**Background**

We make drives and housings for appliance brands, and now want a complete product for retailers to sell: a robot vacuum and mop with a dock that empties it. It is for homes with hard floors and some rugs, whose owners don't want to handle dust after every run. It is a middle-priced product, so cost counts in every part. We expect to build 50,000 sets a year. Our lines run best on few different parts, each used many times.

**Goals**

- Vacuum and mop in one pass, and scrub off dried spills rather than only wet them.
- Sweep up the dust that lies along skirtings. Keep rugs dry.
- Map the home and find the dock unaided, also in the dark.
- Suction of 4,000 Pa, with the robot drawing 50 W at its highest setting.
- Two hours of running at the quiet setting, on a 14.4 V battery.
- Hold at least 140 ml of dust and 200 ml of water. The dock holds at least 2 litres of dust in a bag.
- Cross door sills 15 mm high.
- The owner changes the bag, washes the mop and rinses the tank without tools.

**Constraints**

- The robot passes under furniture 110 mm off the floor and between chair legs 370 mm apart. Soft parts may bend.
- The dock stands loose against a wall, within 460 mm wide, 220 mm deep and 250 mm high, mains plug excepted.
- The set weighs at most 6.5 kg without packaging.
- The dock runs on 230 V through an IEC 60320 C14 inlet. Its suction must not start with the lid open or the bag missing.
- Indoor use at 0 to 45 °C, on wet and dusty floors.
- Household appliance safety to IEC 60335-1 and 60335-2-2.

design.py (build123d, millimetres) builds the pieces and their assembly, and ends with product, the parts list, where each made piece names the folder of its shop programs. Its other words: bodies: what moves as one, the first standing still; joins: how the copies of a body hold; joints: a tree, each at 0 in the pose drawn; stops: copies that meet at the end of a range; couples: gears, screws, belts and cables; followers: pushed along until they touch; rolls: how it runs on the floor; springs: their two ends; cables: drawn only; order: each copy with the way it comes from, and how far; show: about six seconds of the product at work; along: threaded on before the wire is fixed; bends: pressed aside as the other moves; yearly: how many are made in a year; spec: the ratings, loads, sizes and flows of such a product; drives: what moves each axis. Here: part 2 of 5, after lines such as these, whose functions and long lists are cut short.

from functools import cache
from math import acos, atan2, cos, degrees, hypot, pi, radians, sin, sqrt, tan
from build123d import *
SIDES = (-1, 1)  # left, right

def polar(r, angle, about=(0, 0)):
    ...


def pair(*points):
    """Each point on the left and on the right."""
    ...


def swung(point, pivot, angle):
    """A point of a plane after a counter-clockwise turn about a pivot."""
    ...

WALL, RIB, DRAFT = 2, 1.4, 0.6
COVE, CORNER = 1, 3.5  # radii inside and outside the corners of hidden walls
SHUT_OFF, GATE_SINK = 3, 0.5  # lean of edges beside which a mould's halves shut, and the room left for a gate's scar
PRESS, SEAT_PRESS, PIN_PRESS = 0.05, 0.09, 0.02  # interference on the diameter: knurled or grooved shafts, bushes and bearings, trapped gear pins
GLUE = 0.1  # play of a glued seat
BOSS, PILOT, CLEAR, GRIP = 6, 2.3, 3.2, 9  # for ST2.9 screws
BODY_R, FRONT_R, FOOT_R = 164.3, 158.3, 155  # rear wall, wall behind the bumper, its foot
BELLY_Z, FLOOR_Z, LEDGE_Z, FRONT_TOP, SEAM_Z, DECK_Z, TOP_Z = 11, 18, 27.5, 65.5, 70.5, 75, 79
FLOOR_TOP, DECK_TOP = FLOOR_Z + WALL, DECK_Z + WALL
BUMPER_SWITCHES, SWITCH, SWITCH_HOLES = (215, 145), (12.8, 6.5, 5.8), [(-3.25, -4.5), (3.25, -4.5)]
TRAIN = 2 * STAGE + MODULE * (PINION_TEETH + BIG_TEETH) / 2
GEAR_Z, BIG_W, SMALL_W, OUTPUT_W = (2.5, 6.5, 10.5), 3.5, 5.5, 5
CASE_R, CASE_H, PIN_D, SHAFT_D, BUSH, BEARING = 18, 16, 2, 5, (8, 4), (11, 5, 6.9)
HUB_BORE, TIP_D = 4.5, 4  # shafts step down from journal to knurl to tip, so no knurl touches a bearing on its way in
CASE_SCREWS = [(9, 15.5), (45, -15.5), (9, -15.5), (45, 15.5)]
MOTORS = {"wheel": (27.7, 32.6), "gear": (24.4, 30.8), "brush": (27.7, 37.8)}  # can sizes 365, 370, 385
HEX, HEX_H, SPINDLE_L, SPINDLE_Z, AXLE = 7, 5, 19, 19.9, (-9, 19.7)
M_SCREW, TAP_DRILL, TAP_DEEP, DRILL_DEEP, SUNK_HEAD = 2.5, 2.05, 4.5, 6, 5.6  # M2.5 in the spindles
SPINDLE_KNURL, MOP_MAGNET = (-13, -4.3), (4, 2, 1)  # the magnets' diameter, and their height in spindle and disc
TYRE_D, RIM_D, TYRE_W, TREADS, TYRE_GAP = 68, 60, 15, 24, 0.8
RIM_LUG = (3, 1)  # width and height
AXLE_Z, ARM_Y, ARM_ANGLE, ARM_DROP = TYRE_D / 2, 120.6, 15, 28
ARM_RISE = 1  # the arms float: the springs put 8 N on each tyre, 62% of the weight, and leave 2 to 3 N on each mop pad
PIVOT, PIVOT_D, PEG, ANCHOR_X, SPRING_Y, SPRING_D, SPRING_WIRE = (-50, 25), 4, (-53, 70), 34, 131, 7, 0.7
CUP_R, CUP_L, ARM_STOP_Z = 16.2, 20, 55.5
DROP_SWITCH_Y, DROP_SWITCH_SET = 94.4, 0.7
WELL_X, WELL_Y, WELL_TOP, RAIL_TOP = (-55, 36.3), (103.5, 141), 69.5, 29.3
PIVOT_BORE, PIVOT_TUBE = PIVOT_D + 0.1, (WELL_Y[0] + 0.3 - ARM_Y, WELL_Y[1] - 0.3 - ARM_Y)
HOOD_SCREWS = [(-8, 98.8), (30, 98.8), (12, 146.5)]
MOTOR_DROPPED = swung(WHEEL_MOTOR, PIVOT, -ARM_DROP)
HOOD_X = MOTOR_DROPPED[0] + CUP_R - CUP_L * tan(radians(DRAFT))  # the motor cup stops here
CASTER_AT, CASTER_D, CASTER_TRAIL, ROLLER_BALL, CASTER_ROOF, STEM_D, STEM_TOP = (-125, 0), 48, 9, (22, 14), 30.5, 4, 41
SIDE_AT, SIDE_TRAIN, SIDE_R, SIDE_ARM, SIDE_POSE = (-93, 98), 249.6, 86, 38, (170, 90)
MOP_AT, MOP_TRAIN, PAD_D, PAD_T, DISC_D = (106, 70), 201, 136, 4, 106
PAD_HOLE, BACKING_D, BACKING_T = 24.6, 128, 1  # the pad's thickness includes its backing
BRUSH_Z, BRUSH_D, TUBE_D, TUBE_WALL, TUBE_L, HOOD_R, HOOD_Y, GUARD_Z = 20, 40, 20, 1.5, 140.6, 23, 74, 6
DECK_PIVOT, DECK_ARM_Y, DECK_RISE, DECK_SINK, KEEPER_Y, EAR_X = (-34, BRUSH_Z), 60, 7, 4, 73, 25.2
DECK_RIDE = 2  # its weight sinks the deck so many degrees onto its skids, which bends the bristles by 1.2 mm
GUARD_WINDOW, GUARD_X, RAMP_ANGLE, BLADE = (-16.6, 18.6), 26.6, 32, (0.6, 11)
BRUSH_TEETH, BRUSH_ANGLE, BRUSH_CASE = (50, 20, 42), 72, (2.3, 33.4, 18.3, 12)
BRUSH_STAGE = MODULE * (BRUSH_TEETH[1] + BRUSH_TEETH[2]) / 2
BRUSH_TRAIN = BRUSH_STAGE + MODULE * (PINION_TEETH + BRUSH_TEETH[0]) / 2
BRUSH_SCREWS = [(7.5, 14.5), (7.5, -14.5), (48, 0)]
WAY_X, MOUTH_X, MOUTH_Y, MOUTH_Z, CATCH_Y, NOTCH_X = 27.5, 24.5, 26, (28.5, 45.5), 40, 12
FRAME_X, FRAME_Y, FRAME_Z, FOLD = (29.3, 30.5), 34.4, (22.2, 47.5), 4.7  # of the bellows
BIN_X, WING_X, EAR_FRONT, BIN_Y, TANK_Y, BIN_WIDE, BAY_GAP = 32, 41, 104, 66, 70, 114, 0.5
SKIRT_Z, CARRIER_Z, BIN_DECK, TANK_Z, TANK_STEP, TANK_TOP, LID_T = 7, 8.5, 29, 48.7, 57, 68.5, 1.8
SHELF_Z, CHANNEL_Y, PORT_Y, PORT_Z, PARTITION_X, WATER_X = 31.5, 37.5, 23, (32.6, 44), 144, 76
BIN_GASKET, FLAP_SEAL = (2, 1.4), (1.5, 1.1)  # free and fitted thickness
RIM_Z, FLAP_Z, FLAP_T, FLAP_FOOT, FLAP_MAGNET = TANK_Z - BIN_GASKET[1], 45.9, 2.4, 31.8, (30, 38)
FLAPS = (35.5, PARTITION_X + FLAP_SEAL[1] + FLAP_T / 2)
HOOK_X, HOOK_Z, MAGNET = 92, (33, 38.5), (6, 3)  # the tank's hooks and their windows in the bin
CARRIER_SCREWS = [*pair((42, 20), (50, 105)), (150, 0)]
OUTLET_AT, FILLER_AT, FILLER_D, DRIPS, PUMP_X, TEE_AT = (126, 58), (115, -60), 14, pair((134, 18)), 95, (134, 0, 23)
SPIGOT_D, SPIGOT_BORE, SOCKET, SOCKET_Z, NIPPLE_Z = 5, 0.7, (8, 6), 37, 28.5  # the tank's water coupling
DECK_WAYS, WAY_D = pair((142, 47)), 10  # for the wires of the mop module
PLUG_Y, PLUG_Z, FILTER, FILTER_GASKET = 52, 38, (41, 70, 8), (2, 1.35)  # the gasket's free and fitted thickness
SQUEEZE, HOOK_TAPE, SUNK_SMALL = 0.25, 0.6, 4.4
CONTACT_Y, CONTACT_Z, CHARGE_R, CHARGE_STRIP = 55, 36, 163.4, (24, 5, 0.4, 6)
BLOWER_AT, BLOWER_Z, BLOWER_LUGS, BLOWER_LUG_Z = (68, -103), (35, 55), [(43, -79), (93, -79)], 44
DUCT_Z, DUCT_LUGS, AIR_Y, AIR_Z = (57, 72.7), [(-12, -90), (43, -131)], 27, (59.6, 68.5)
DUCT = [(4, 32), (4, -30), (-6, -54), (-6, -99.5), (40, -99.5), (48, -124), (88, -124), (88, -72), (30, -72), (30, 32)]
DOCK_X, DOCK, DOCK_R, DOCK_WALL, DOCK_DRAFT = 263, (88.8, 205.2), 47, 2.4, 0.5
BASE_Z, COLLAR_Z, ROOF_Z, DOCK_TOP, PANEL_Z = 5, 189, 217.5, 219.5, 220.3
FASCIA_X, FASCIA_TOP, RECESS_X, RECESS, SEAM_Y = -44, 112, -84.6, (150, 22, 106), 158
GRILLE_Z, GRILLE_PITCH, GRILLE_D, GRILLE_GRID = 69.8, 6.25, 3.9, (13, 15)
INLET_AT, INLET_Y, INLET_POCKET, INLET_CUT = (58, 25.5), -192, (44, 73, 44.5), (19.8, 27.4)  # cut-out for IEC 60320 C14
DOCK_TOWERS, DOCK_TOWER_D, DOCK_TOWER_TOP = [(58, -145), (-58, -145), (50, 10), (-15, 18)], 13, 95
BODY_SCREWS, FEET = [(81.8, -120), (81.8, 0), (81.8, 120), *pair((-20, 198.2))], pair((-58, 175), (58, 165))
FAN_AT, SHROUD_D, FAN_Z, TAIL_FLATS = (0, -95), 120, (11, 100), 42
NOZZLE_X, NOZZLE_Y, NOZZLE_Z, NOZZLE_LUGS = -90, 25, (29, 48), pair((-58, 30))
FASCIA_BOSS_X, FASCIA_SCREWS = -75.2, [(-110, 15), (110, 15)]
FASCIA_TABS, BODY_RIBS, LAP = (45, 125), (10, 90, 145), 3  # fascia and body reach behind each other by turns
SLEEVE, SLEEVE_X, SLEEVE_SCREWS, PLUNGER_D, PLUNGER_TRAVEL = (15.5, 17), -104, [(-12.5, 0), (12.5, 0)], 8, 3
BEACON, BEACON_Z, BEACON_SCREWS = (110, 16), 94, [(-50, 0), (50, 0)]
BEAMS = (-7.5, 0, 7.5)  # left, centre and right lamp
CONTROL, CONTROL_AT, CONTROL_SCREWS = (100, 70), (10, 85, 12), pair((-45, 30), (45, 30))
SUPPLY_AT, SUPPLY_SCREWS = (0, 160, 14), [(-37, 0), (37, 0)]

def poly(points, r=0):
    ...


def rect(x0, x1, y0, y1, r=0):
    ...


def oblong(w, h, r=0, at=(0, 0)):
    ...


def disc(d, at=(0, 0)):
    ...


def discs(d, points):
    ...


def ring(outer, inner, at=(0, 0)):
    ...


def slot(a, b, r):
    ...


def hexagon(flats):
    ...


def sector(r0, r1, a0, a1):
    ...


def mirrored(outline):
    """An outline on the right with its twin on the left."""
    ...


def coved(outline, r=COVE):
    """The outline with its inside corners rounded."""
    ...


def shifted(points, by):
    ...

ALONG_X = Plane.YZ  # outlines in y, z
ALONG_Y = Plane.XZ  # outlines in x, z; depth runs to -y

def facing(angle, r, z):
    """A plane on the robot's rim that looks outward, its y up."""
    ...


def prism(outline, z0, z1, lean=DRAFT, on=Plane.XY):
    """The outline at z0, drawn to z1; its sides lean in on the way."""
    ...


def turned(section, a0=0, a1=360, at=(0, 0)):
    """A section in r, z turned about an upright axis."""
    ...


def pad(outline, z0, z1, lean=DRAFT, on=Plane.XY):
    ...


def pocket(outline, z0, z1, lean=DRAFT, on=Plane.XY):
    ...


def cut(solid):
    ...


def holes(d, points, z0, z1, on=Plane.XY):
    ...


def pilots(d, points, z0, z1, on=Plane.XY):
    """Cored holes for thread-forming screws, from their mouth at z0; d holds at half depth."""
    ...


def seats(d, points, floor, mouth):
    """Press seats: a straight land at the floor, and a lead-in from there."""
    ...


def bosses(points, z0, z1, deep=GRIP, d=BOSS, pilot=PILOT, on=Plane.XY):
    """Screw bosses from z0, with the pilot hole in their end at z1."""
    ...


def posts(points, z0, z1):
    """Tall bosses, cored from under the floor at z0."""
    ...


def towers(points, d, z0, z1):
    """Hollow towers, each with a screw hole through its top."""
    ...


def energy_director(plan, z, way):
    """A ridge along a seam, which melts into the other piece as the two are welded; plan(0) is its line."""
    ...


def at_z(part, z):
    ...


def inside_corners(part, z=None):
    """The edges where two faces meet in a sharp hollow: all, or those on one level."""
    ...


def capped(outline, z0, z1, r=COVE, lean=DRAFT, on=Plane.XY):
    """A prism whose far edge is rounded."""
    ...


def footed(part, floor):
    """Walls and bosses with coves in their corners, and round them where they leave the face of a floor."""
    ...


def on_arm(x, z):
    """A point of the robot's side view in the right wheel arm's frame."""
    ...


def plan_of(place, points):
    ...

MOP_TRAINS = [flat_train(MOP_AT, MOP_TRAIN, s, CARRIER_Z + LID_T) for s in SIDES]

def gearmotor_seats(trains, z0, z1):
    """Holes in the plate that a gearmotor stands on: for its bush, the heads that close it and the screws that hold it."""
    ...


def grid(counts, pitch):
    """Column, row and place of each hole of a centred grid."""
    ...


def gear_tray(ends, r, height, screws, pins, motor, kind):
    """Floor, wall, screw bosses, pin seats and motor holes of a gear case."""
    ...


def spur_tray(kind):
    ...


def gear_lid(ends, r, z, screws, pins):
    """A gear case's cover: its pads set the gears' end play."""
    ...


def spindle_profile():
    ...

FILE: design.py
def spindle_blank():
    with BuildPart() as blank:
        add(turned(spindle_profile()))
        pad(hexagon(HEX), 0, HEX_H, 0)
    return blank.part


def make_spindle():
    with BuildPart() as spindle:
        add(spindle_blank())
        holes(M_SCREW, [(0, 0)], HEX_H, HEX_H - TAP_DEEP)
        holes(TAP_DRILL, [(0, 0)], HEX_H, HEX_H - DRILL_DEEP)
    return spindle.part


def make_mop_spindle():
    with BuildPart() as spindle:
        add(spindle_blank())
        holes(MOP_MAGNET[0] + GLUE, [(0, 0)], HEX_H, HEX_H - MOP_MAGNET[1])
    return spindle.part


def spindle_socket(end, top):
    return prism(hexagon(HEX + GLUE), end, top, -DRAFT)


def spindle_seat(end, top, under):
    """A hexagon socket over a spindle's end, and under it the seat of the countersunk screw."""
    cut(spindle_socket(end, top))
    cut(turned([(0, under), (SUNK_HEAD / 2, under), (1.4, under + SUNK_HEAD / 2 - 1.4), (1.4, end), (0, end)]))


def axle_profile():
    r, knurl, tip, collar, (z0, z1), seat = SHAFT_D / 2, (HUB_BORE + PRESS) / 2, TIP_D / 2, BEARING[2] / 2, AXLE, GEAR_Z[2] + OUTPUT_W
    return [(0, z0), (knurl - 0.4, z0), (knurl, z0 + 0.4), (knurl, 0), (r, 0.3), (r, BEARING[1]), (collar, BEARING[1]), (collar, BEARING[1] + 1.2), (r, BEARING[1] + 1.2),
            (r, GEAR_Z[2] - 0.3), (knurl, GEAR_Z[2]), (knurl, seat - 0.4), (tip, seat), (tip, z1 - 0.4), (tip - 0.4, z1), (0, z1)]


def make_wheel_axle():
    with BuildPart() as axle:
        add(turned(axle_profile()))
    return axle.part


# ======== Wheel modules
@cache
def make_right_wheel_arm():
    pivot, peg, motor = on_arm(*PIVOT), on_arm(*PEG), (TRAIN, 0)
    inboard, outboard = PIVOT_TUBE
    with BuildPart() as arm:
        # stop pad, spring lug and the web to the pivot tube
        pad(poly([on_arm(*swung(p, PIVOT, -ARM_RISE)) for p in ((-3, ARM_STOP_Z), (0, ARM_STOP_Z), (0, 50), (-3, 50))]), 0, CASE_H)
        pad(slot(peg, (peg[0] - 1, CASE_R - 3), 3.2) + slot(pivot, (pivot[0], 3 - CASE_R), 2), 0, WALL, 0)
        pad(slot(peg, (peg[0] - 1, CASE_R - 1), 1) + disc(6, peg), WALL, 6)
        pad(disc(4, peg), 6, 15)
        pad(disc(7.2, pivot), 0, outboard)
        pad(rect(pivot[0] - 1, pivot[0] + 1, pivot[1], 1 - CASE_R), 0, CASE_H)
        spur_tray("wheel")
        # motor cup, pivot tube and bearing seat on the tyre's side
        pad(ring(2 * CUP_R, 28.2, motor), 0, -CUP_L)
        pad(disc(14.8), 0, -1.5, 0)
        fillet(inside_corners(arm, 0), 0.8)  # clear of the bevel on the motor's can
        pad(disc(7.2, pivot) + slot(pivot, polar(CUP_R - 1, degrees(atan2(pivot[1], pivot[0] - TRAIN)), motor), 0.9), 0, inboard)
        holes(PIVOT_BORE, [pivot], inboard, outboard)  # reamed
        add(footed(prism(disc(14.8), 0, BEARING[1]), WALL))
        seats(BEARING[0] - SEAT_PRESS, [(0, 0)], 0, BEARING[1])
        holes(9, [(0, 0)], -1.5, 0)
    return arm.part


def make_left_wheel_arm():
    return mirror(make_right_wheel_arm(), Plane.XZ)


def wheel_room(grow=0):
    """The room for tyre and gear case under the right hood, open to the front."""
    x0, x1, y0 = WELL_X[0] - 10, WELL_X[1] + grow, WELL_Y[0] - grow
    low, high = (capped(rect(x0, x1, y0, y1 + grow, 2 + grow), FLOOR_TOP, top + grow, COVE + grow) for y1, top in ((WELL_Y[1], ARM_STOP_Z), (ARM_Y + 0.7, WELL_TOP)))
    return low + high


def hood_front():
    """What is cut from the hood's front, down to the two rails that carry the pivot pin."""
    lean = tan(radians(SHUT_OFF))
    over_rails = rect(-80, HOOD_X + (DECK_Z - MOTOR_DROPPED[1]) * lean, 80, 160) + rect(-40, -6, ARM_Y - 1.2, 160)
    return prism(over_rails, DECK_Z, RAIL_TOP, SHUT_OFF) + prism(rect(-80, WELL_X[0], 80, 160), FLOOR_TOP, RAIL_TOP + 1, -SHUT_OFF)


DROP_SWITCH_X, DROP_SWITCH_Z = HOOD_X - DROP_SWITCH_SET, MOTOR_DROPPED[1]  # the motor's can presses the lever's tip


@cache
def make_right_wheel_hood():
    with BuildPart() as hood:
        add(wheel_room(WALL))
        pad(rect(HOOD_X, HOOD_X + 8.5, DROP_SWITCH_Y - 2, WELL_Y[0] - 1), FLOOR_TOP, DROP_SWITCH_Z + 8)
        fillet(inside_corners(hood).filter_by(lambda e: e.center().Y < WELL_Y[0]), COVE)
        step = [(ARM_Y, ARM_STOP_Z + 1), (ARM_Y + 6, ARM_STOP_Z + 1), (ARM_Y + 6, ARM_STOP_Z + WALL), (ARM_Y + 2.3, ARM_STOP_Z + WALL), (ARM_Y + 2.2, ARM_STOP_Z + 5), (ARM_Y, ARM_STOP_Z + 5)]
        pad(coved(poly(step)), HOOD_X, ANCHOR_X, 0, ALONG_X)
        pad(discs(BOSS + 0.4, HOOD_SCREWS) + slot(HOOD_SCREWS[2], (HOOD_SCREWS[2][0], WELL_Y[1] + 1), 1), FLOOR_TOP, 30)
        cut([wheel_room(), hood_front()])
        pocket(poly([(WELL_X[0] - 2, WELL_Y[1] - 1), (WELL_X[0] + 2, WELL_Y[1] + 3), (WELL_X[0] - 2, WELL_Y[1] + 3)]), FLOOR_TOP, RAIL_TOP, -DRAFT)  # clear of the chassis' wall
        pad(disc(4, (ANCHOR_X, SPRING_Y)), ARM_STOP_Z + 1, PEG[1] + 4)
        pad(rect(ANCHOR_X - 12, ANCHOR_X, SPRING_Y - RIB / 2, SPRING_Y + RIB / 2), ARM_STOP_Z + WALL, PEG[1] - 4.5)
        # seat of the drop switch, cored from below
        pocket(rect(HOOD_X - 1, DROP_SWITCH_X + SWITCH[1] + 0.1, DROP_SWITCH_Y - 0.15, DROP_SWITCH_Y + SWITCH[2] + 0.15), DROP_SWITCH_Z + 8, DROP_SWITCH_Z)
        cut(capped(rect(HOOD_X + 2, HOOD_X + 6.6, DROP_SWITCH_Y, WELL_Y[0] - WALL, 1.5), FLOOR_TOP, DROP_SWITCH_Z - WALL))
        cut(pilots(PILOT, HOOD_SCREWS, FLOOR_TOP, 30))
        holes(PIVOT_D - PRESS, [PIVOT], -150, -90, ALONG_Y)
    return hood.part


def make_left_wheel_hood():
    return mirror(make_right_wheel_hood(), Plane.XZ)


def rim_lugs(row):
    """Two staggered rows under the tread's blocks: they drive the tyre and hold it on both ways."""
    lug = rect(RIM_D / 2 - 1.5, RIM_D / 2 + RIM_LUG[1], -RIM_LUG[0] / 2, RIM_LUG[0] / 2).face()
    return Sketch([lug.rotate(Axis.Z, (2 * k + 0.5 + 1.5 * row) * 360 / TREADS) for k in range(TREADS // 2)])


def make_wheel_hub():
    """About the middle of its width; +z points to the arm."""
    half = TYRE_W / 2
    with BuildPart() as hub:
        pad(disc(RIM_D - 1), -1, 1, 0)
        for z in (half, -half):
            pad(ring(RIM_D, RIM_D - 4.2) + disc(10), 0, z)
        fillet(inside_corners(hub), COVE)
        for row, z in enumerate((half, -half)):
            pad(rim_lugs(row), 0, z)
            pad(Sketch([rect(4, RIM_D / 2 - 1, -RIB / 2, RIB / 2).face().rotate(Axis.Z, a) for a in range(0, 360, 60)]), 0, z * 0.7)
        pad(ring(19.2, 16.4), 0, half + 0.2)  # labyrinth round the bearing boss
        pocket(ring(12, BEARING[2]), half, half - 1.2, 0)
        pad(disc(BEARING[2]), half, half + TYRE_GAP, 0)
        holes(HUB_BORE, [(0, 0)], 0, half + TYRE_GAP)
        pocket(disc(SHAFT_D + 1), -half, 0)
    return hub.part


def make_tyre():
    """Its bore is 2.5% under the rim."""
    half, r, bore = TYRE_W / 2, TYRE_D / 2, 0.975 * RIM_D / 2
    with BuildPart() as tyre:
        add(turned([(bore + 0.1, -half), (r - 1, -half), (r - 0.1, 1 - half), (r, 0), (r - 0.1, half - 1), (r - 1, half), (bore + 0.1, half), (bore, 0)]))
        for row, z in enumerate((half, -half)):
            pocket(Sketch([rect(r - 2, r + 1, -1.8, 1.8).face().rotate(Axis.Z, (k + row / 2) * 360 / TREADS) for k in range(TREADS)]), z, z / 15, 1)
            pocket(rim_lugs(row), 0, z, -DRAFT)
    return tyre.part


SPRING_L = ANCHOR_X - PEG[0] - 4


def coil(outer, wire, length):
    with BuildPart() as spring:
        pad(ring(outer, outer - 2 * wire), 0, length, 0)
    return spring.part


def make_wheel_spring():
    return coil(SPRING_D, SPRING_WIRE, SPRING_L)


# ======== Caster, about its swivel axis on the floor
def fork_cone(inset):
    low, high = Plane((0, -6, 7 + inset)), Plane((0, 0, 17.5 + inset / 2))
    return Solid.make_loft([Wire.make_circle(13 - inset, low), Wire.make_circle(CASTER_D / 2 - 0.1 - inset, high)]) + prism(disc(CASTER_D - 0.2 - 2 * inset), 17.5 + inset / 2, FLOOR_TOP, -1)


def fork_slot(grow):
    return oblong(ROLLER_BALL[1] + 1.6 + 2 * grow, ROLLER_BALL[0] + 1.6 + 2 * grow, 5 + grow, (0, -CASTER_TRAIL))


def make_caster_fork():
    axle_z, roof = ROLLER_BALL[0] / 2, ROLLER_BALL[0] + 1
    with BuildPart() as fork:
        add(fork_cone(0))
        cut(fork_cone(WALL) - prism(fork_slot(1.8), 6, roof + WALL) - prism(oblong(50, 5.6, 0, (0, -CASTER_TRAIL)), 6, axle_z + 2.8))
        add(prism(fork_slot(1.8), 6, roof + WALL) & prism(disc(60), FLOOR_TOP - 1, 40, 0))
        pad(disc(8.2), roof + 1, CASTER_ROOF - 0.05, 1.5)
        pocket(fork_slot(0), 6, roof)
        pocket(poly([(-15, 7), (-25, 7), (-25, 15.8)]), -15, 15, 0, ALONG_X)  # blunts the slot's trailing edge
        holes(STEM_D - PRESS, [(0, 0)], roof - 1, CASTER_ROOF)
        holes(3 - PRESS, [(-CASTER_TRAIL, axle_z)], -25, 25, ALONG_X)
    return fork.part


def make_caster_wheel():
    r, half = ROLLER_BALL[0] / 2, ROLLER_BALL[1] / 2
    with BuildPart() as wheel:
        with BuildSketch(Plane.XZ):
            with BuildLine():
                ThreePointArc((r - 2.5, -half), (r, 0), (r - 2.5, half))
                Polyline((r - 2.5, half), (1.6, half), (1.6, -half), (r - 2.5, -half))
            make_face()
        revolve()
        for z in (half, -half):
            pocket(ring(2 * r - 7.6, 6.6), z, z / 7, 1)
    return wheel.part


def stem_profile():
    r, tip = STEM_D / 2, ROLLER_BALL[0] + 1.5 - STEM_TOP
    return [(0, tip), (r - 0.4, tip), (r, tip + 0.4), (r, 0), (3.5, 0), (3.5, 1), (3.2, 1.4), (0, 1.4)]


def make_caster_stem():
    with BuildPart() as stem:
        add(turned(stem_profile()))
    return stem.part


# ======== Side brush, about its axis on the floor
ARM_LINE = [(12, 14.4), (20, 13), (SIDE_ARM + 1, 5.6)]  # middle of an arm, in r and z
SPINDLE_OUT = SPINDLE_Z + HEX_H - CASE_H - WALL  # under a gearmotor's cover
SIDE_HUB_Z, SIDE_SPINDLE_END = 11.3, FLOOR_TOP - SPINDLE_OUT


def arms_plan():
    return prism(poly([swung(p, (0, 0), a) for a in (0, 120, 240) for p in ((SIDE_ARM, -2.2), (SIDE_ARM, 2.2), polar(4.4, 60))]), 0, 20, 0)


def make_side_brush_hub():
    with BuildPart() as hub:
        add(turned([(r, z - 2) for r, z in ARM_LINE] + [(r, z + 2) for r, z in ARM_LINE[::-1]]))
        add(arms_plan(), mode=Mode.INTERSECT)
        for z in (SIDE_HUB_Z, 17.6):
            pad(disc(27), ARM_LINE[0][1], z, 3)
        pocket(ring(22.6, 12), 17.6, 13.3, 2)
        spindle_seat(SIDE_SPINDLE_END, 17.6, SIDE_HUB_Z)
    return hub.part


def make_tuft():
    """Nylon bristles in five fanned layers, bent along the floor; the cheeks of their ferrule are glued to the arm."""
    with BuildPart() as tuft:
        pad(poly([(SIDE_ARM - 9, 7.6), (SIDE_ARM, 3.9), (SIDE_ARM + 2, 3.9), (SIDE_ARM + 2, 8), (SIDE_ARM, 8), (SIDE_ARM - 9, 11.4)]), -3.1, 3.1, 0, ALONG_Y)
        cut(arms_plan())
        with BuildSketch(mode=Mode.PRIVATE) as layer:
            with BuildLine():
                ThreePointArc((SIDE_ARM + 1, 4), (52, 1.3), (70, 0))
                Polyline((70, 0), (SIDE_R, 0), (SIDE_R, 0.6), (81, 2.1), (77, 3.9), (74, 5.5))  # the ends slope to pass under the tyre
                ThreePointArc((74, 5.5), (55, 6.2), (SIDE_ARM + 1, 7.9))
                Line((SIDE_ARM + 1, 7.9), (SIDE_ARM + 1, 4))
            make_face()
        for k in range(-2, 3):
            add(prism(layer.sketch, -0.38, 0.38, 0, ALONG_Y).rotate(Axis((8, 0, 0), (0, 0, 1)), 1.8 * k))
    return tuft.part


# ======== Main brush
def ramp(x, z=GUARD_Z):
    """A point of the ramp that lifts the deck over sills; it ends at the height z, at the guard's window."""
    return x, z + (GUARD_WINDOW[0] - x) * tan(radians(RAMP_ANGLE))


def over_guard(x, z, top):
    """The side view of what lies over the ramp and the level z behind it."""
    return poly([ramp(-x, z), (GUARD_WINDOW[0], z), (x, z), (x, top), (-x, top)])


def hood_section(r, foot):
    return (disc(2 * r, (0, BRUSH_Z)) & rect(-r - 1, r + 1, BRUSH_Z, 50)) + poly([(-r, BRUSH_Z), (r, BRUSH_Z), (foot, GUARD_Z + WALL), (-foot, GUARD_Z + WALL)])


def hood_outline():
    return hood_section(HOOD_R, HOOD_R - 0.15) & over_guard(30, GUARD_Z + WALL, 50)


def brush_room():
    r = HOOD_R - WALL
    return prism(hood_section(r, r + 0.15), -HOOD_Y, HOOD_Y + 1, 0, ALONG_Y) & prism(rect(-30, 30, -HOOD_Y, HOOD_Y + 2), GUARD_Z + WALL, 45)


def brush_outlet():
    return capped(rect(WALL - MOUTH_Y, MOUTH_Y - WALL, MOUTH_Z[0] + WALL, MOUTH_Z[1] - WALL, 1.5), MOUTH_X, 10, lean=1, on=ALONG_X)


def cap_notch():
    """Wider than the roller's plug, so that the roller, tilted 3 degrees, draws off its hexagon."""
    return prism(rect(-NOTCH_X, NOTCH_X, -HOOD_Y - 3, -HOOD_Y + 1), GUARD_Z + WALL, BRUSH_Z + 5)


def ear_pilots():
    return pilots(PILOT, [(-EAR_X, BRUSH_Z), (EAR_X, BRUSH_Z)], -HOOD_Y, 8.5 - HOOD_Y, ALONG_Y)


REST_X, REST_Y = WAY_X + 1.4, (53.5, 56.5)  # the lugs on which the deck hangs when the robot is lifted
REST_Z = FLOOR_TOP + (REST_X - DECK_PIVOT[0]) * tan(radians(DECK_SINK))

def make_brush_hood():
    px, pz = DECK_PIVOT
    stop_z = pz + (DUCT_Z[0] - pz - (16 - px) * sin(radians(DECK_RISE))) / cos(radians(DECK_RISE))
    arms, ears = mirrored(rect(px - 4, 1 - HOOD_R, DECK_ARM_Y - 1.4, DECK_ARM_Y + 1.4)), [(-EAR_X, BRUSH_Z), (EAR_X, BRUSH_Z)]
    with BuildPart() as hood:
        pad(hood_outline(), -HOOD_Y, HOOD_Y + WALL, 0, ALONG_Y)
        pad(rect(8, MOUTH_X, -MOUTH_Y, MOUTH_Y), *MOUTH_Z)
        fillet(inside_corners(hood.part).sort_by(Axis.Z)[-1], COVE)
        # pivot arms with trunnions, the two stops, ledges for the guard's catches, bosses for the gear case
        for z in (pz + 5, pz - 4):
            pad(arms, pz, z)
        for side in SIDES:
            pad(disc(4, DECK_PIVOT), side * DECK_ARM_Y, side * (DECK_ARM_Y + 7.5), 0, ALONG_Y)
        pad(mirrored(rect(HOOD_R - 4, HOOD_R + 0.1, *REST_Y)), BRUSH_Z, REST_Z, 0)
        pad(mirrored(rect(HOOD_R - 4, REST_X, *REST_Y)), REST_Z, REST_Z + 5)
        pad(rect(12, 16.2, -51, -49), 32, stop_z)
        pad(mirrored(rect(-HOOD_R - 1.2, HOOD_R + 1.2, CATCH_Y - 5, CATCH_Y + 5)), BRUSH_Z, BRUSH_Z + 2, 0)
        pad(discs(BOSS, ears), -HOOD_Y, 10 - HOOD_Y, 0, ALONG_Y)
        cut(ear_pilots())
        room = brush_room().solid()
        cut(room.fillet(COVE, room.faces().sort_by(Axis.Y)[0].edges() - at_z(room, GUARD_Z + WALL)))
        cut(brush_outlet())
        cut(cap_notch())
    return hood.part


def make_brush_gear_case():
    s0, s1, r, height = BRUSH_CASE
    upright = lambda outline: outline.translate((0, -BRUSH_Z, 0)).rotate(Axis.Z, -BRUSH_ANGLE)
    with BuildPart() as case:
        # its floor closes the hood's open end
        pad(upright(hood_outline() + slot((-EAR_X, BRUSH_Z), (EAR_X, BRUSH_Z), 3)), 0, WALL, 0)
        gear_tray(((s0, 0), (s1, 0)), r, height, BRUSH_SCREWS, [(BRUSH_STAGE, 0)], (BRUSH_TRAIN, 0), "brush")
        pad(disc(11.5), 0, -1.7, 0)
        holes(BUSH[0] - PRESS, [(0, 0)], -1.7, WALL)
        holes(CLEAR, [polar(EAR_X, a - BRUSH_ANGLE) for a in (0, 180)], 0, WALL)
    return case.part


def make_brush_gear_cover():
    s0, s1, r, height = BRUSH_CASE
    with BuildPart() as cover:
        gear_lid(((s0, 0), (s1, 0)), r, height, BRUSH_SCREWS, [((BRUSH_STAGE, 0), GEAR_Z[0] + BIG_W + SMALL_W)])
    return cover.part


def make_roller_tube():
    with BuildPart() as tube:
        pad(ring(TUBE_D, TUBE_D - 2 * TUBE_WALL), -TUBE_L / 2, TUBE_L / 2, 0)
    return tube.part


def hex_socket():
    """Close at its floor; its mouth is flared, so that the roller tilts out."""
    return prism(hexagon(HEX + GLUE / 2), -3.7, -1, -DRAFT) + prism(hexagon(HEX + GLUE), -1, 1.5, -8)


def make_roller_plug():
    """Its hexagon socket takes the drive; at the idle end its bore takes a pin."""
    with BuildPart() as plug:
        pad(disc(23), 0, 1.5, 0)
        pad(disc(TUBE_D - 2 * TUBE_WALL - GLUE), 0, -3, 0)
        pad(disc(TUBE_D - 2 * TUBE_WALL - GLUE), -3, -10, 1)
        pocket(ring(14.4, 10.6), -10, -4.5, 1)
        cut(hex_socket())
        seats(4 - PRESS, [(0, 0)], -10, -3.7)
    return plug.part


def make_bristle_row():
    """One chevron of tufts."""
    with BuildPart() as row:
        blade = (sector(TUBE_D / 2, BRUSH_D / 2, -20, 20) & rect(0, 30, -0.7, 0.7)).face()
        half = Solid.extrude_linear_with_rotation(blade, (0, 0, 0), (0, 0, TUBE_L / 2 - 1), 60)
        add([half, half.mirror(Plane.XY)])
    return row.part


def make_idler_cap():
    """Its flange lies on z = 0; +z points out through the hood's end wall, +y up."""
    with BuildPart() as cap:
        pad(disc(22), 0, 1.5, 0)
        pad(rect(0.3 - NOTCH_X, NOTCH_X - 0.3, GUARD_Z + WALL - BRUSH_Z + 0.05, 4.9), 0, 3.8)
        pad(disc(8), 3.8, 10)
        pocket(rect(WALL - NOTCH_X, NOTCH_X - WALL, -10.2, 3.2) - disc(8.4), 3.8, 1.5, 0)
        pocket(disc(4.1), 8.5, 0, -DRAFT)
    return cap.part


CATCH_X, CATCH_W, BARB, BARB_Z = HOOD_R + 1.4, 8.6, 0.9, BRUSH_Z + 2.75


def catch_sides(section):
    """A catch's section, in front and behind, between the four catches' tapering flanks."""
    both = Sketch([poly([(side * u, z) for u, z in section]).face() for side in SIDES])
    return prism(both, -HOOD_Y, HOOD_Y, 0, ALONG_Y) & prism(mirrored(oblong(70, CATCH_W, 0, (0, CATCH_Y))), GUARD_Z, 30, SHUT_OFF)


def under_barbs():
    tip = CATCH_X - BARB
    return catch_sides([(CATCH_X + 0.25, GUARD_Z), (CATCH_X + 0.25, BARB_Z), (tip, BARB_Z), (tip - (BARB_Z - GUARD_Z) * tan(radians(SHUT_OFF)), GUARD_Z)])


def guard_window():
    return prism(rect(*GUARD_WINDOW, -HOOD_Y + 3, HOOD_Y - 3), GUARD_Z, GUARD_Z + 6, -DRAFT)


def make_brush_guard():
    """Its front is a ramp from above the belly; its four barbs go on over 29 degrees and let go over 45."""
    top, x, (front, rear) = GUARD_Z + WALL, CATCH_X, GUARD_WINDOW
    hook = [(x + 0.25, top), (x + 1.9, top), (x + 1.5, BARB_Z + 2.6), (x + 0.4, BARB_Z + 2.6), (x - BARB, BARB_Z + 0.3), (x - BARB, BARB_Z), (x, BARB_Z - BARB)]
    sole = [(u, (u - DECK_PIVOT[0]) * tan(radians(DECK_RIDE))) for u in (-8.5, 19)]
    with BuildPart() as guard:
        add(catch_sides(hook) & prism(over_guard(30, top - 0.5, 30), -HOOD_Y, HOOD_Y, 0, ALONG_Y))
        plate = over_guard(GUARD_X + 0.7, GUARD_Z, 20) - over_guard(30, top, 30)
        add(prism(plate, -HOOD_Y - 5, HOOD_Y + 5, 0, ALONG_Y) & prism(rect(-GUARD_X - 0.1, GUARD_X + 0.3, -HOOD_Y - 4, HOOD_Y - 0.2, 3), 16, GUARD_Z))
        pad(rect(rear - 0.5, rear + 1.6, -HOOD_Y + 3, HOOD_Y - 3), top, BLADE[1])  # land of the scraper blade
        cut(guard_window())
        cut(under_barbs() - prism(over_guard(30, top, 30), -HOOD_Y, HOOD_Y, 0, ALONG_Y))
        add(prism(poly([(front, GUARD_Z), *sole, (GUARD_X - 0.5, GUARD_Z)]), -HOOD_Y, HOOD_Y, 0, ALONG_Y) & prism(mirrored(rect(-30, 30, HOOD_Y - 2.8, HOOD_Y - 0.6)), GUARD_Z, 0))  # skids
        pad(Sketch([oblong(3, 2, 0, at).face() for at in pair((front + 2, HOOD_Y - 1.4), (19.2, HOOD_Y - 1.4))]), top, top + 2.5, 3)  # pegs that locate it in the hood
    return guard.part


def make_scraper_blade():
    """It trails on the floor behind the roller, and shuts the mouth there."""
    return sheet(oblong(BLADE[1], 2 * HOOD_Y - 6.6, 0.5), BLADE[0])


def mouth_outline(grow):
    return rect(-MOUTH_Y - grow, MOUTH_Y + grow, MOUTH_Z[0] - grow, MOUTH_Z[1] + grow, max(grow, 0) + 0.1)


BELLOWS_LIP, CUFF_X = BIN_X + 0.5, MOUTH_X - 2.5


def bellows_skin(*rows):
    """Through sections of x and the distance from the mouth's outline."""
    return Solid.make_loft([mouth_outline(grow).wire().moved(ALONG_X.offset(x).location) for x, grow in rows], True)


def bellows_room():
    crest = (MOUTH_X + FRAME_X[0]) / 2
    return bellows_skin((CUFF_X, -SQUEEZE), (MOUTH_X, -SQUEEZE), (crest, FOLD - 0.2), (FRAME_X[0], 0), (FRAME_X[1], 0), (BELLOWS_LIP, 0.7))


def make_inlet_bellows():
    """Its cuff is stretched over the hood's mouth and its frame stands in the chassis, so only the fold follows the deck; the bin bends the lip back."""
    with BuildPart() as bellows:
        add(bellows_skin((CUFF_X, 1.2), (MOUTH_X, 1.2), ((MOUTH_X + FRAME_X[0]) / 2, FOLD + 1.2), (FRAME_X[0], 1.4), (FRAME_X[1], 1), (BELLOWS_LIP, 1.2)))
        pad(rect(-FRAME_Y, FRAME_Y, *FRAME_Z, 1), *FRAME_X, 0, ALONG_X)
        cut(bellows_room())
    return bellows.part


KEEPER = (7.5, -10.7, 3.8, 1)


def make_pivot_keeper():
    with BuildPart() as keeper:
        pad(rect(-KEEPER[0] / 2, KEEPER[0] / 2, KEEPER[1], KEEPER[2], 1) - disc(CLEAR), 0, KEEPER[3], 0)
    return keeper.part


# ======== Bin and tank
BIN_R = BODY_R - 0.2


def bin_plan(inset=0):
    """The mop carrier's level."""
    r = CORNER - inset
    plan = disc(2 * (BIN_R - inset)) & (rect(WING_X + inset, 200, inset - BIN_WIDE, BIN_WIDE - inset, r) + rect(BIN_X + inset, 60, inset - BIN_Y, BIN_Y - inset, r))
    return coved(plan, COVE + inset) if inset else plan


def eared_plan(half, inset=0):
    """The levels above the chassis' shelves."""
    r = max(CORNER - inset, 0)
    return disc(2 * (BIN_R - inset)) & (rect(EAR_FRONT + inset, 200, inset - BIN_WIDE, BIN_WIDE - inset, r if inset > 1 else 0) + rect(BIN_X + inset, 130, inset - half, half - inset, r))


def dust_plan(grow):
    right = [(BIN_X + 2.2, CHANNEL_Y - WALL + grow), (74 - grow, CHANNEL_Y - WALL + grow), (74 - grow, 47 + grow), (132 + grow, 47 + grow), (132 + grow, CHANNEL_Y - WALL + grow), (170, CHANNEL_Y - WALL + grow)]
    return poly(right + [(x, -y) for x, y in right[::-1]])


CHARGE_PLANES = [facing(side * degrees(pi / 2 - acos(CONTACT_Y / BIN_R)), CHARGE_R, CONTACT_Z) for side in SIDES]
MOP_MOTORS = [plan_of(place, [(TRAIN, 0)])[0] for place in MOP_TRAINS]


def strip_slots():
    """For the tabs of the charging strips."""
    tabs = [plane.from_local_coords((s * (CHARGE_STRIP[0] - CHARGE_STRIP[2]) / 2, 0, -0.9)) for plane in CHARGE_PLANES for s in SIDES]
    return Part([prism(oblong(1.7, CHARGE_STRIP[1] + 0.6, 0, (at.Y, at.Z)), at.X - 1.8, at.X + 3, -1, ALONG_X).solid() for at in tabs])


def bin_ports(x0, x1):
    """Dust inlet and emptying port, cored from x0."""
    return prism(rect(-PORT_Y, PORT_Y, *PORT_Z, 1), x0, x1, 0.5, ALONG_X)


def hook_window(side):
    return prism(rect(HOOK_X - 8, HOOK_X + 8, *HOOK_Z), -side * (BIN_Y + 1), -side * (BIN_Y - 3), 0, ALONG_Y)


def nipple_recess():
    return prism(disc(SOCKET[0], OUTLET_AT), BIN_DECK, SOCKET_Z - WALL)


def beside_flap(edge):
    """The upright corners that the flaps swing into stay square."""
    at = edge.center()
    return at.Z > FLAP_FOOT and abs(at.Y) < CHANNEL_Y - 1 and not FLAPS[0] < at.X < FLAPS[1]


def make_bin():
    length, high, *_ = CHARGE_STRIP
    deck_top = BIN_DECK + WALL
    inner_walls = ((dust_plan(WALL) - dust_plan(0)) & disc(2 * BIN_R - 2)) + rect(PARTITION_X - WALL, PARTITION_X, 1 - CHANNEL_Y, CHANNEL_Y - 1)
    with BuildPart() as dust_bin:
        pad(bin_plan() - bin_plan(2.2), BIN_DECK, SKIRT_Z)
        pad(bin_plan(), BIN_DECK, deck_top)
        pad(eared_plan(BIN_Y) - eared_plan(BIN_Y, 2.2) + inner_walls, BIN_DECK, TANK_Z)
        fillet(inside_corners(dust_bin).filter_by(lambda e: not beside_flap(e)), COVE)
        pocket((disc(2 * BIN_R - 4.1) & dust_plan(WALL + 0.7)) + rect(BIN_X - 1, BIN_X + 4, -CHANNEL_Y - 0.7, CHANNEL_Y + 0.7), TANK_Z, RIM_Z, 0)  # the dust room's rim takes the gasket
        pad(mirrored(rect(WING_X + 3, WING_X + 20, 89, 91)), deck_top, SHELF_Z - 0.15, 0)  # runners under the shelves, so that it can't tip off its latch
        # dust inlet, emptying port, windows for the tank's hooks, flap bearings, the plug's notch and the cradles of the flap's magnets
        cut([bin_ports(BIN_X - 1, BIN_X + 4), bin_ports(BIN_R + 1, PARTITION_X - WALL - 1), *map(hook_window, SIDES)])
        pocket(Sketch([oblong(FLAP_T + 0.3, 2 * CHANNEL_Y + 0.6, 0, (x, 0)).face() for x in FLAPS]), TANK_Z, FLAP_Z - FLAP_T / 2 - 0.1, 0)
        pocket(oblong(8, 20.4, 0, (BIN_X, PLUG_Y)), TANK_Z, PLUG_Z)
        pad(mirrored(rect(PARTITION_X - WALL - 4.6, PARTITION_X - 1, FLAP_MAGNET[0] - 4.6, CHANNEL_Y - 1)), deck_top, FLAP_MAGNET[1] + 1)
        pocket(mirrored(oblong(MAGNET[1] + GLUE, MAGNET[0] + GLUE, 0, (PARTITION_X - WALL - MAGNET[1] / 2, FLAP_MAGNET[0]))), FLAP_MAGNET[1] - MAGNET[0] / 2, FLAP_MAGNET[1] + 1, -DRAFT)
        # water coupling: a cup for the socket above, a beaded nipple for the pump's tube below
        add(footed(prism(disc(SOCKET[0] + 3.6, OUTLET_AT), BIN_DECK, SOCKET_Z + SOCKET[1]), deck_top))
        pocket(disc(SOCKET[0], OUTLET_AT), SOCKET_Z, SOCKET_Z + SOCKET[1], -DRAFT)
        cut(nipple_recess())
        add(turned([(0, NIPPLE_Z), (1.3, NIPPLE_Z), (1.7, NIPPLE_Z + 1.5), (1.5, NIPPLE_Z + 2), (1.55, SOCKET_Z - WALL), (0, SOCKET_Z - WALL)], at=OUTLET_AT))
        holes(1.2, [OUTLET_AT], NIPPLE_Z, SOCKET_Z)
        # ways for the mop motors and the wires
        holes(MOTORS["gear"][0] + 1, MOP_MOTORS, BIN_DECK, deck_top + COVE)
        holes(WAY_D, DECK_WAYS, BIN_DECK, deck_top)
        add(footed(prism(discs(BOSS, CARRIER_SCREWS), BIN_DECK, CARRIER_Z + LID_T), BIN_DECK))
        cut(pilots(PILOT, CARRIER_SCREWS, CARRIER_Z + LID_T, CARRIER_Z + LID_T + 17))
        for plane in CHARGE_PLANES:
            pocket(oblong(length + 1, high + 1, 0.5), 0, 2, -21, plane)
        cut(strip_slots())
    return dust_bin.part


def make_bin_gasket():
    """Round the dust room and along the emptying channel; it also keeps the flaps in their bearings."""
    outside = (dust_plan(WALL + 0.5) + rect(BIN_X, BIN_X + 4, -CHANNEL_Y - 0.5, CHANNEL_Y + 0.5)) & rect(BIN_X, 157, -60, 60)
    return sheet(outside - (dust_plan(-0.5) & (rect(BIN_X + 2.9, PARTITION_X - WALL - 0.5, -60, 60) + rect(PARTITION_X + 0.5, 160, -60, 60))), BIN_GASKET[0])


def make_water_socket():
    """The tank's spigot plugs into it."""
    return sheet(ring(SOCKET[0] + 2 * SQUEEZE, SPIGOT_D - 2 * SQUEEZE), SOCKET[1])


def make_flap():
    """It hangs from its trunnions on the y axis, with seats for two magnets in its back."""
    half, seats_at = CHANNEL_Y - WALL - 0.3, [(side * FLAP_MAGNET[0], FLAP_MAGNET[1] - FLAP_Z) for side in SIDES]
    with BuildPart() as flap:
        pad(rect(-half, half, FLAP_FOOT - FLAP_Z, 0), -FLAP_T / 2, FLAP_T / 2, 0, ALONG_X)
        pad(disc(FLAP_T), -CHANNEL_Y, CHANNEL_Y, 0, ALONG_Y)
        holes(MAGNET[0] + GLUE, seats_at, FLAP_T / 2, 1 - FLAP_T / 2, ALONG_X)
    return flap.part


def make_flap_seal():
    return sheet(oblong(2 * PORT_Y + 5, PORT_Z[1] - PORT_Z[0] + 1.6, 1), FLAP_SEAL[0])


def carrier_countersinks():
    """So that no screw head stands over the mop discs."""
    return prism(discs(SUNK_SMALL, [p for place in MOP_TRAINS for p in plan_of(place, CASE_SCREWS[2:])]), CARRIER_Z, CARRIER_Z + 1, 45)


def make_mop_carrier():
    top = CARRIER_Z + LID_T
    with BuildPart() as carrier:
        pad(bin_plan(2.3), CARRIER_Z, top, 0)
        pad(Sketch([oblong(RIB, 30, 0, (PUMP_X + s * 9.8, 0)).face() for s in SIDES]) + mirrored(rect(118, 148, 30, 30 + RIB)), top, top + 5)  # pump cradle and ribs
        pad(oblong(RIB, 5, 0, TEE_AT) + oblong(5, RIB, 0, TEE_AT), top, TEE_AT[2])
        pad(discs(3, DRIPS), top, top + 5)
        holes(1.2, DRIPS, CARRIER_Z, top + 5)
        gearmotor_seats(MOP_TRAINS, CARRIER_Z, top)
        cut(carrier_countersinks())
        holes(CLEAR, CARRIER_SCREWS, CARRIER_Z, top)
    return carrier.part


MOP_HUB_Z, MOP_SPINDLE_END = 1.6, CARRIER_Z + LID_T - SPINDLE_OUT


def make_mop_disc():
    """It goes onto its spindle's hexagon by hand, and a pair of magnets holds it there."""
    with BuildPart() as plate:
        add(turned([(0, PAD_T), (DISC_D / 2, PAD_T), (DISC_D / 2, PAD_T + 1), (DISC_D / 2 - 1, PAD_T + 2), (0, PAD_T + 2)]))
        pad(disc(13), PAD_T + 2, CARRIER_Z - 0.6, 0)
        pad(disc(24), PAD_T, MOP_HUB_Z, 0)
        pocket(ring(20.4, 12), MOP_HUB_Z, PAD_T, 0)
        cut(spindle_socket(MOP_SPINDLE_END, CARRIER_Z))
        holes(MOP_MAGNET[0] + GLUE, [(0, 0)], MOP_SPINDLE_END, MOP_SPINDLE_END - MOP_MAGNET[2])
    return plate.part


def make_hook_tape():
    """Its hooks sink into the pad's loops."""
    return sheet(ring(DISC_D - 6, 40), HOOK_TAPE)


def make_mop_pad():
    """Its edge is cut square and not bound."""
    return sheet(ring(PAD_D, PAD_HOLE), PAD_T - BACKING_T)


def make_pad_backing():
    """Loop fabric, sewn on along its rim."""
    return sheet(ring(BACKING_D, PAD_HOLE), BACKING_T)


def make_charging_strip():
    length, high, t, tab = CHARGE_STRIP
    x = length / 2 - 2 * t
    half = rect(0, x, 0, t) + sector(t, 2 * t, 0, 90).translate((x, -t, 0)) + rect(x + t, x + 2 * t, -tab, -t)
    with BuildPart() as strip:
        pad(half + half.mirror(Plane.YZ), -high / 2, high / 2, 0, ALONG_Y)
    return strip.part


FILTER_X, FILTER_Z = (BIN_X + 2.2 + WATER_X) / 2, TANK_Z + LID_T + FILTER_GASKET[1]
FILTER_TOP, FILTER_OPENING, SEAL_T = FILTER_Z + FILTER[2], oblong(33, 62, 2), 1.9


def filter_way(grow=0):
    return rect(BIN_X + 2.2 - grow, WATER_X + grow, WALL - CHANNEL_Y - grow, CHANNEL_Y - WALL + grow, 3 + grow)


def outlet_funnel():
    return prism(disc(2.6, OUTLET_AT), TANK_Z + LID_T, SOCKET_Z + 2.2)


def make_water_tank():
    """It is the dust room's lid too: with its two hooks pressed in, it lifts off the bin. It holds nothing electric, and is rinsed under the tap."""
    floor, wall, (low, catch) = TANK_Z + LID_T, BIN_Y - 2.3, HOOK_Z
    hook = [(wall - 1.8, TANK_Z), (wall - 1.5, low + 1.5), (wall, low + 1.5), (wall + 1, catch - 0.5), (wall + 1, catch), (wall, catch), (wall + 0.1, TANK_Z)]
    partitions = rect(WATER_X, WATER_X + WALL, 1 - TANK_Y, TANK_Y - 1) + mirrored(rect(BIN_X + 1, WATER_X + 1, CHANNEL_Y - WALL, CHANNEL_Y)) + ((rect(134, 170, -14, 14) - rect(136, 170, -12, 12)) & disc(2 * BIN_R - 2))
    with BuildPart() as tank:
        pad(eared_plan(TANK_Y) - mirrored(rect(BIN_X + 1.5, WATER_X - 5, CHANNEL_Y - 1, TANK_Y - 1.5)), TANK_Z, floor)  # open to the dry bays over the mop motors
        pad(eared_plan(TANK_Y) - eared_plan(TANK_Y, 2.2) + partitions, TANK_Z, TANK_TOP)
        fillet(inside_corners(tank).filter_by(lambda e: e.length > WALL), COVE)
        pocket(ring(2 * BODY_R + 4, 2 * BIN_R - 0.6), TANK_STEP, TANK_TOP, -DRAFT)  # a fine step runs round its back
        # filter opening, clean air port and the finger notch at the latch
        pocket(FILTER_OPENING.translate((FILTER_X, 0, 0)), TANK_Z, floor, 0)
        pocket(oblong(8, 2 * AIR_Y, 0, (BIN_X, 0)), TANK_TOP, FILTER_TOP + 0.5)
        pocket(oblong(12, 23, 0, (BIN_R, 0)), TANK_TOP, 53)
        # lips that locate it in the bin, its hooks, and the outlet, whose fine tip holds the water back by itself
        pad((eared_plan(BIN_Y, 2.2) - eared_plan(BIN_Y, 3.6)) & mirrored(rect(EAR_FRONT, 200, 80, 200)), TANK_Z, TANK_Z - 3, 2)
        for side in SIDES:
            add(prism(poly([(side * y, z) for y, z in hook]), HOOK_X - 7, HOOK_X + 7, 0, ALONG_X) & prism(oblong(12, 200, 0, (HOOK_X, 0)), TANK_Z, low))
        add(turned([(SPIGOT_BORE / 2, SOCKET_Z + 0.6), (SPIGOT_D / 2 - 0.6, SOCKET_Z + 0.6), (SPIGOT_D / 2, SOCKET_Z + 1.6), (SPIGOT_D / 2 + 0.1, TANK_Z), (SPIGOT_BORE / 2, TANK_Z)], at=OUTLET_AT))
        cut(outlet_funnel())
    return tank.part


def water_seam(grow):
    """The middle of the walls round the water."""
    return (eared_plan(TANK_Y, 1.2 - grow) & rect(WATER_X + 1 - grow, 200, -200, 200)) - rect(135 + grow, 200, grow - 13, 13 - grow)


def make_tank_lid():
    top, catch = TANK_TOP + LID_T, BODY_R - 2.8
    with BuildPart() as lid:
        pad(eared_plan(TANK_Y, 0.2), TANK_TOP, top, 0)
        pocket(filter_way() + disc(FILLER_D, FILLER_AT) + mirrored(rect(138, 170, 9.5, 11)), TANK_TOP, top, 0)
        pad(mirrored((eared_plan(TANK_Y, 2.2) - eared_plan(TANK_Y, 3.4)) & rect(WATER_X + WALL + COVE, 200, 14 + COVE, 200)), TANK_TOP, TANK_TOP - 1.5, 0)  # locates it for welding
        energy_director(water_seam, TANK_TOP, -1)
        # latch: a springy tongue with a barb behind the top cover's rim, and a finger tab
        pad(poly([(catch - 4.2, top), (catch, top), (catch, top + 1.5), (catch - 0.8, top + 1.5)]), -8, 8, 0, ALONG_Y)
        pad(rect(catch - 0.2, catch + 1.8, -9, 9), TANK_TOP, 58)
    return lid.part


def make_filter_lid():
    with BuildPart() as lid:
        pad(filter_way(SQUEEZE - SEAL_T), TANK_TOP, TANK_TOP + LID_T, 0)
        pad(mirrored(rect(BIN_X + 6, WATER_X - 4, 32.2, 32.2 + RIB)), TANK_TOP, FILTER_TOP)  # hold the filter down
        pad(disc(17, (62, 0)), TANK_TOP, TANK_TOP - 4, 10)
        pocket(disc(14, (62, 0)) - oblong(2, 20, 0, (62, 0)), TANK_TOP + LID_T, TANK_TOP - 2.4, 5)
    return lid.part


def make_filter_lid_seal():
    """Stretched round the filter lid, about its ridge."""
    with BuildPart() as seal:
        for z in (LID_T / 2, -LID_T / 2):
            pad(filter_way(SQUEEZE), 0, z, 30)
        pocket(filter_way(-SEAL_T), -LID_T, LID_T, 0)
    return seal.part


def make_filter_gasket():
    return sheet(oblong(FILTER[0] - 2 * COVE, FILTER[1] - 2 * COVE, 2) - FILTER_OPENING, FILTER_GASKET[0])


def soft_plug(plan):
    """Flush with the tank's lid, with a bead under it; z = 0 is the lid's underside."""
    pad(plan(SQUEEZE), 0, LID_T, 0)
    pad(plan(2 * SQUEEZE), 0, -1.6, 30)


def make_fill_plug():
    with BuildPart() as plug:
        soft_plug(lambda grow: disc(FILLER_D + 2 * grow))
        pocket(disc(FILLER_D - 3.4) - oblong(1.6, 20), LID_T, -0.6, 2)
        holes(0.8, [(3, 0)], -2, 0)  # lets air in as the pump draws
    return plug.part


# ======== Air duct
def duct_plan(inset=0):
    with BuildSketch() as plan:
        add(poly(DUCT, 3))
        if inset:
            offset(amount=-inset)
    return plan.sketch


def make_air_duct():
    z0, z1 = DUCT_Z
    with BuildPart() as duct:
        pad(Sketch([slot(at, (at[0] + 6, at[1] + dy), 3.6).face() for at, dy in zip(DUCT_LUGS, (0, 10))]), z0, z0 + WALL, 0)
        pad(duct_plan(), z0, z1)
        cut(capped(duct_plan(1.8), z1, z0 + LID_T, 0.9))
        pocket(oblong(8, 2 * AIR_Y, 0, (DUCT[-1][0], 0)), z1, AIR_Z[0])
        holes(30, [BLOWER_AT], z0, z0 + WALL)
        holes(CLEAR, DUCT_LUGS, z0, z0 + WALL)
    return duct.part


def make_duct_lid():
    with BuildPart() as lid:
        pad(duct_plan(0.1), DUCT_Z[1], DUCT_Z[1] + LID_T, 0)
        pad(duct_plan(1.75) - duct_plan(2.95), DUCT_Z[1], DUCT_Z[1] - 1.5, 0)
        energy_director(lambda grow: duct_plan(0.9 - grow), DUCT_Z[1], -1)
        pad(rect(DUCT[-1][0] - 1.8, DUCT[-1][0] - 0.1, 0.1 - AIR_Y, AIR_Y - 0.1), DUCT_Z[1], AIR_Z[1])  # closes the top of the port
    return lid.part


def sheet(outline, thickness):
    with BuildPart() as cut_out:
        pad(outline, 0, thickness, 0)
    return cut_out.part


def make_duct_seal():
    return sheet(oblong(2 * AIR_Y + 8, AIR_Z[1] - AIR_Z[0] + 5, 1) - oblong(2 * AIR_Y, AIR_Z[1] - AIR_Z[0], 1), 3)


def make_blower_seal():
    return sheet(ring(38, 30), 3)


def make_blower_pad():
    return sheet(oblong(40, 26, 3), 2)


# ======== Dock
def dock_plan(z, inset=0):
    inset += (ROOF_Z - z) * tan(radians(DOCK_DRAFT))
    return oblong(2 * (DOCK[0] - inset), 2 * (DOCK[1] - inset), DOCK_R - inset)


def dock_solid(z0, z1, inset=0):
    """The dock's tapered outside from z0 down to z1, or a surface that far inside it."""
    return prism(dock_plan(z0, inset), z0, z1, DOCK_DRAFT)


def fascia_zone(gap=0):
    return prism(rect(-120, FASCIA_X - gap, -20, FASCIA_TOP - gap, 5), -220, 220, 0, ALONG_Y)


def dock_seams(z0, z1):
    return prism(mirrored(rect(-100, -60, SEAM_Y - 0.4, SEAM_Y + 0.4)), z0, z1, 0) - dock_solid(z0, z1, 0.6)


def dock_end(side, y):
    """A plane on one end of the dock that looks outward, its y up."""
    return Plane((0, side * y, 0), x_dir=(-side, 0, 0), z_dir=(0, side, 0))


def inlet_pocket(grow):
    x0, x1, top = INLET_POCKET
    return rect(x0 - grow, x1 + grow, -10, top + grow, 1.5 + grow)


def inlet_housing():
    x0, x1, top = INLET_POCKET
    return prism(rect(x0 - 2.8, x1 + 2.8, -215, INLET_Y + 2.4), BASE_Z, top + 2.6)


def behind_seam(outline, z0, z1, depth):
    """What lies within an outline behind the dock's wall, so deep: fast to the wall from z0 to the fascia's top, and just clear of it from there to z1."""
    lining = lambda a, b, inset: dock_solid(max(a, b), min(a, b), inset) - dock_solid(max(a, b), min(a, b), DOCK_WALL + depth)
    seam = FASCIA_TOP if z0 > z1 else FASCIA_TOP - 0.15
    return (lining(z0, seam, DOCK_WALL - 0.3) + lining(seam, z1, DOCK_WALL + 0.15)) & prism(outline, min(z0, z1), max(z0, z1), 0)


def body_ribs(width):
    return mirrored(Sketch([rect(-100, -60, y - width / 2, y + width / 2).face() for y in BODY_RIBS]))


def fascia_tabs():
    return mirrored(Sketch([rect(-100, -60, y - 10, y + 10).face() for y in FASCIA_TABS]))


def before_laps():
    """What lies in front of the laps' free edges, which lean."""
    return prism(rect(-120, FASCIA_X - WALL, -230, 230), BASE_Z, FASCIA_TOP + LAP, SHUT_OFF)


def end_laps():
    top = FASCIA_TOP + LAP
    lining = dock_solid(top, BASE_Z, DOCK_WALL - 0.3) - dock_solid(top, BASE_Z, DOCK_WALL + 1.8)
    return (lining & prism(rect(-120, FASCIA_X + LAP, -220, 220), BASE_Z, top)) - before_laps() - (fascia_zone() - dock_solid(top, BASE_Z, DOCK_WALL + 0.15))


def make_dock_body():
    columns, rows = GRILLE_GRID
    depth = lambda i, j: (min(i, columns - 1 - i), min(j, rows - 1 - j))
    grille = [(depth(i, j), (x, z + GRILLE_Z)) for i, j, (x, z) in grid(GRILLE_GRID, (GRILLE_PITCH,) * 2)]
    through = [p for d, p in grille if min(d) > 0 and d != (1, 1)]
    blind = [p for d, p in grille if d == (1, 1) or min(d) == 0 and max(d) > 0]
    with BuildPart() as body:
        add(dock_solid(COLLAR_Z, BASE_Z))
        cut(dock_solid(COLLAR_Z, BASE_Z, DOCK_WALL) - inlet_housing())
        bosses(BODY_SCREWS, BASE_Z, BASE_Z + 10, 10, BOSS + 0.8)
        cut(fascia_zone())
        # ribs behind the fascia's top edge, and a lap behind each of its ends
        add(behind_seam(body_ribs(4), FASCIA_TOP + 12, FASCIA_TOP - LAP, 2))
        add(end_laps())
        cut(dock_seams(COLLAR_Z, FASCIA_TOP - 1))
        pocket(inlet_pocket(0), 0, 16, -1, dock_end(-1, -INLET_Y))
        pocket(oblong(*INLET_CUT, 1, INLET_AT), 0, -3, 0, dock_end(-1, -INLET_Y))
        # a grille in each end, inside a ring of blind holes
        cut([hole for side in SIDES for hole in (prism(discs(GRILLE_D, through), 1, -5, 0, dock_end(side, DOCK[1])), prism(discs(GRILLE_D - 0.5, blind), 0, -2.3, 0, dock_end(side, DOCK[1])))])
    return body.part


FASCIA_FOOT = (ROOF_Z - BASE_Z) * tan(radians(DOCK_DRAFT)) - DOCK[0]

def make_dock_base():
    under = BASE_Z - WALL
    uprights = mirrored(oblong(2.2, 14, 0, (FASCIA_BOSS_X + 1, FASCIA_SCREWS[1][0])))
    with BuildPart() as base:
        pad(dock_plan(BASE_Z), BASE_Z, 0.8, 3)
        fillet(at_z(base, 0.8), 1.4)
        cut(capped(dock_plan(BASE_Z, 3), 0.8, under, lean=3))
        pad(mirrored(rect(82.3, 84.2, 40, 90) + rect(-84.2, -82.3, 40, 90) + rect(5, 35, 198.7, 200.6)), BASE_Z, BASE_Z + 3, 1)
        towers(DOCK_TOWERS, DOCK_TOWER_D, under, DOCK_TOWER_TOP)
        pad(ring(64, 60, FAN_AT) + ring(SHROUD_D + 4.6, SHROUD_D + 1.4, FAN_AT) + mirrored(rect(-31.5, 31.5, 48.6, 50.4)).translate((*FAN_AT, 0)), BASE_Z, BASE_Z + 3, 1)
        pad(oblong(61, WALL, 0, FAN_AT), BASE_Z, BASE_Z + 3, 1)  # keys the motor's lower mount
        posts(NOZZLE_LUGS, under, NOZZLE_Z[0])
        for screws, at in ((CONTROL_SCREWS, CONTROL_AT), (SUPPLY_SCREWS, SUPPLY_AT)):
            bosses(shifted(screws, at), BASE_Z, at[2], at[2] - BASE_Z)
        fillet(inside_corners(base.part, BASE_Z).filter_by(lambda e: e.is_closed), 0.6)
        pad(uprights + mirrored(Sketch([oblong(8, RIB, 0, (FASCIA_BOSS_X + 5, FASCIA_SCREWS[1][0] + s * 6)).face() for s in SIDES])), BASE_Z, 21)
        pocket(mirrored(oblong(6, CLEAR + 0.1, 0, (FASCIA_BOSS_X + 1, FASCIA_SCREWS[1][0]))), 21, 13.3)
        holes(CLEAR, BODY_SCREWS, under, BASE_Z)
        pocket(discs(BOSS, BODY_SCREWS), under, 0.8, -DRAFT)  # room for the screws' heads
        pocket(rect(FASCIA_FOOT + 0.7, FASCIA_FOOT + 3.5, -7.5, 7.5), BASE_Z, BASE_Z - GATE_SINK, 5)  # under the scar of the fascia's gate
    return base.part


def fascia_recess(grow):
    half, z0, z1 = RECESS
    return prism(rect(-half - grow, half + grow, z0 - grow, z1 + grow, 16 + grow), RECESS_X + grow, -90, -25, ALONG_X)


def make_dock_fascia():
    back = RECESS_X + DOCK_WALL
    screws = shifted(BEACON_SCREWS, (0, BEACON_Z)) + [p for s in SIDES for p in shifted(SLEEVE_SCREWS, (s * CONTACT_Y, CONTACT_Z))]
    with BuildPart() as fascia:
        add(dock_solid(FASCIA_TOP, BASE_Z))
        cut(dock_solid(FASCIA_TOP, BASE_Z, DOCK_WALL) - prism(rect(-RECESS[0] - 1.4, RECESS[0] + 1.4, RECESS[1] - 1.4, RECESS[2] + 1.4, 17.4), back, -90, -25, ALONG_X))
        add(fascia_zone(0.15), mode=Mode.INTERSECT)
        add(behind_seam(fascia_tabs(), FASCIA_TOP - LAP, FASCIA_TOP + LAP, 2))
        bosses(screws, -86, FASCIA_BOSS_X, 7, on=ALONG_X)
        bosses(FASCIA_SCREWS, -86, FASCIA_BOSS_X, 8.5, on=ALONG_X)
        cut(fascia_recess(0))
        pocket(oblong(130, 17, 1, (0, BEACON_Z)), RECESS_X, RECESS_X + 0.5, 5, ALONG_X)  # thinner in front of the beacon
        ways = rect(-NOZZLE_Y - 0.2, NOZZLE_Y + 0.2, NOZZLE_Z[0] - 0.2, NOZZLE_Z[1] + 0.2, 0.5) + Sketch([oblong(SLEEVE[0] + 0.3, SLEEVE[1] + 0.3, 4, (s * CONTACT_Y, CONTACT_Z)).face() for s in SIDES])
        pocket(ways, RECESS_X, back, 0, ALONG_X)
    return fascia.part


def make_beacon_baffle():
    """Opaque, between fascia and beacon board: the middle lamp shines through a slit, the others each to their own side of the centre line."""
    deep, vane = FASCIA_BOSS_X - RECESS_X - DOCK_WALL, BEAMS[2] / 2
    with BuildPart() as baffle:
        pad(oblong(BEACON[0], BEACON[1] - 2, 2) - discs(BOSS + 0.3, BEACON_SCREWS), 0, 1.2, 0)
        pad(oblong(36, 13.4) - Sketch([rect(a, b, -5.5, 5.5).face() for a, b in ((-16.8, -vane - 0.6), (0.6 - vane, vane - 0.6), (vane + 0.6, 16.8))]), 1.2, deep)
        fillet(inside_corners(baffle.part, 1.2).filter_by(Axis.Y), 0.6)
        pocket(Sketch([rect(a, b, -5, 5).face() for a, b in ((-16, BEAMS[0]), (-0.6, 0.6), (BEAMS[2], 16))]), 0, 1.2, 0)
    return baffle.part
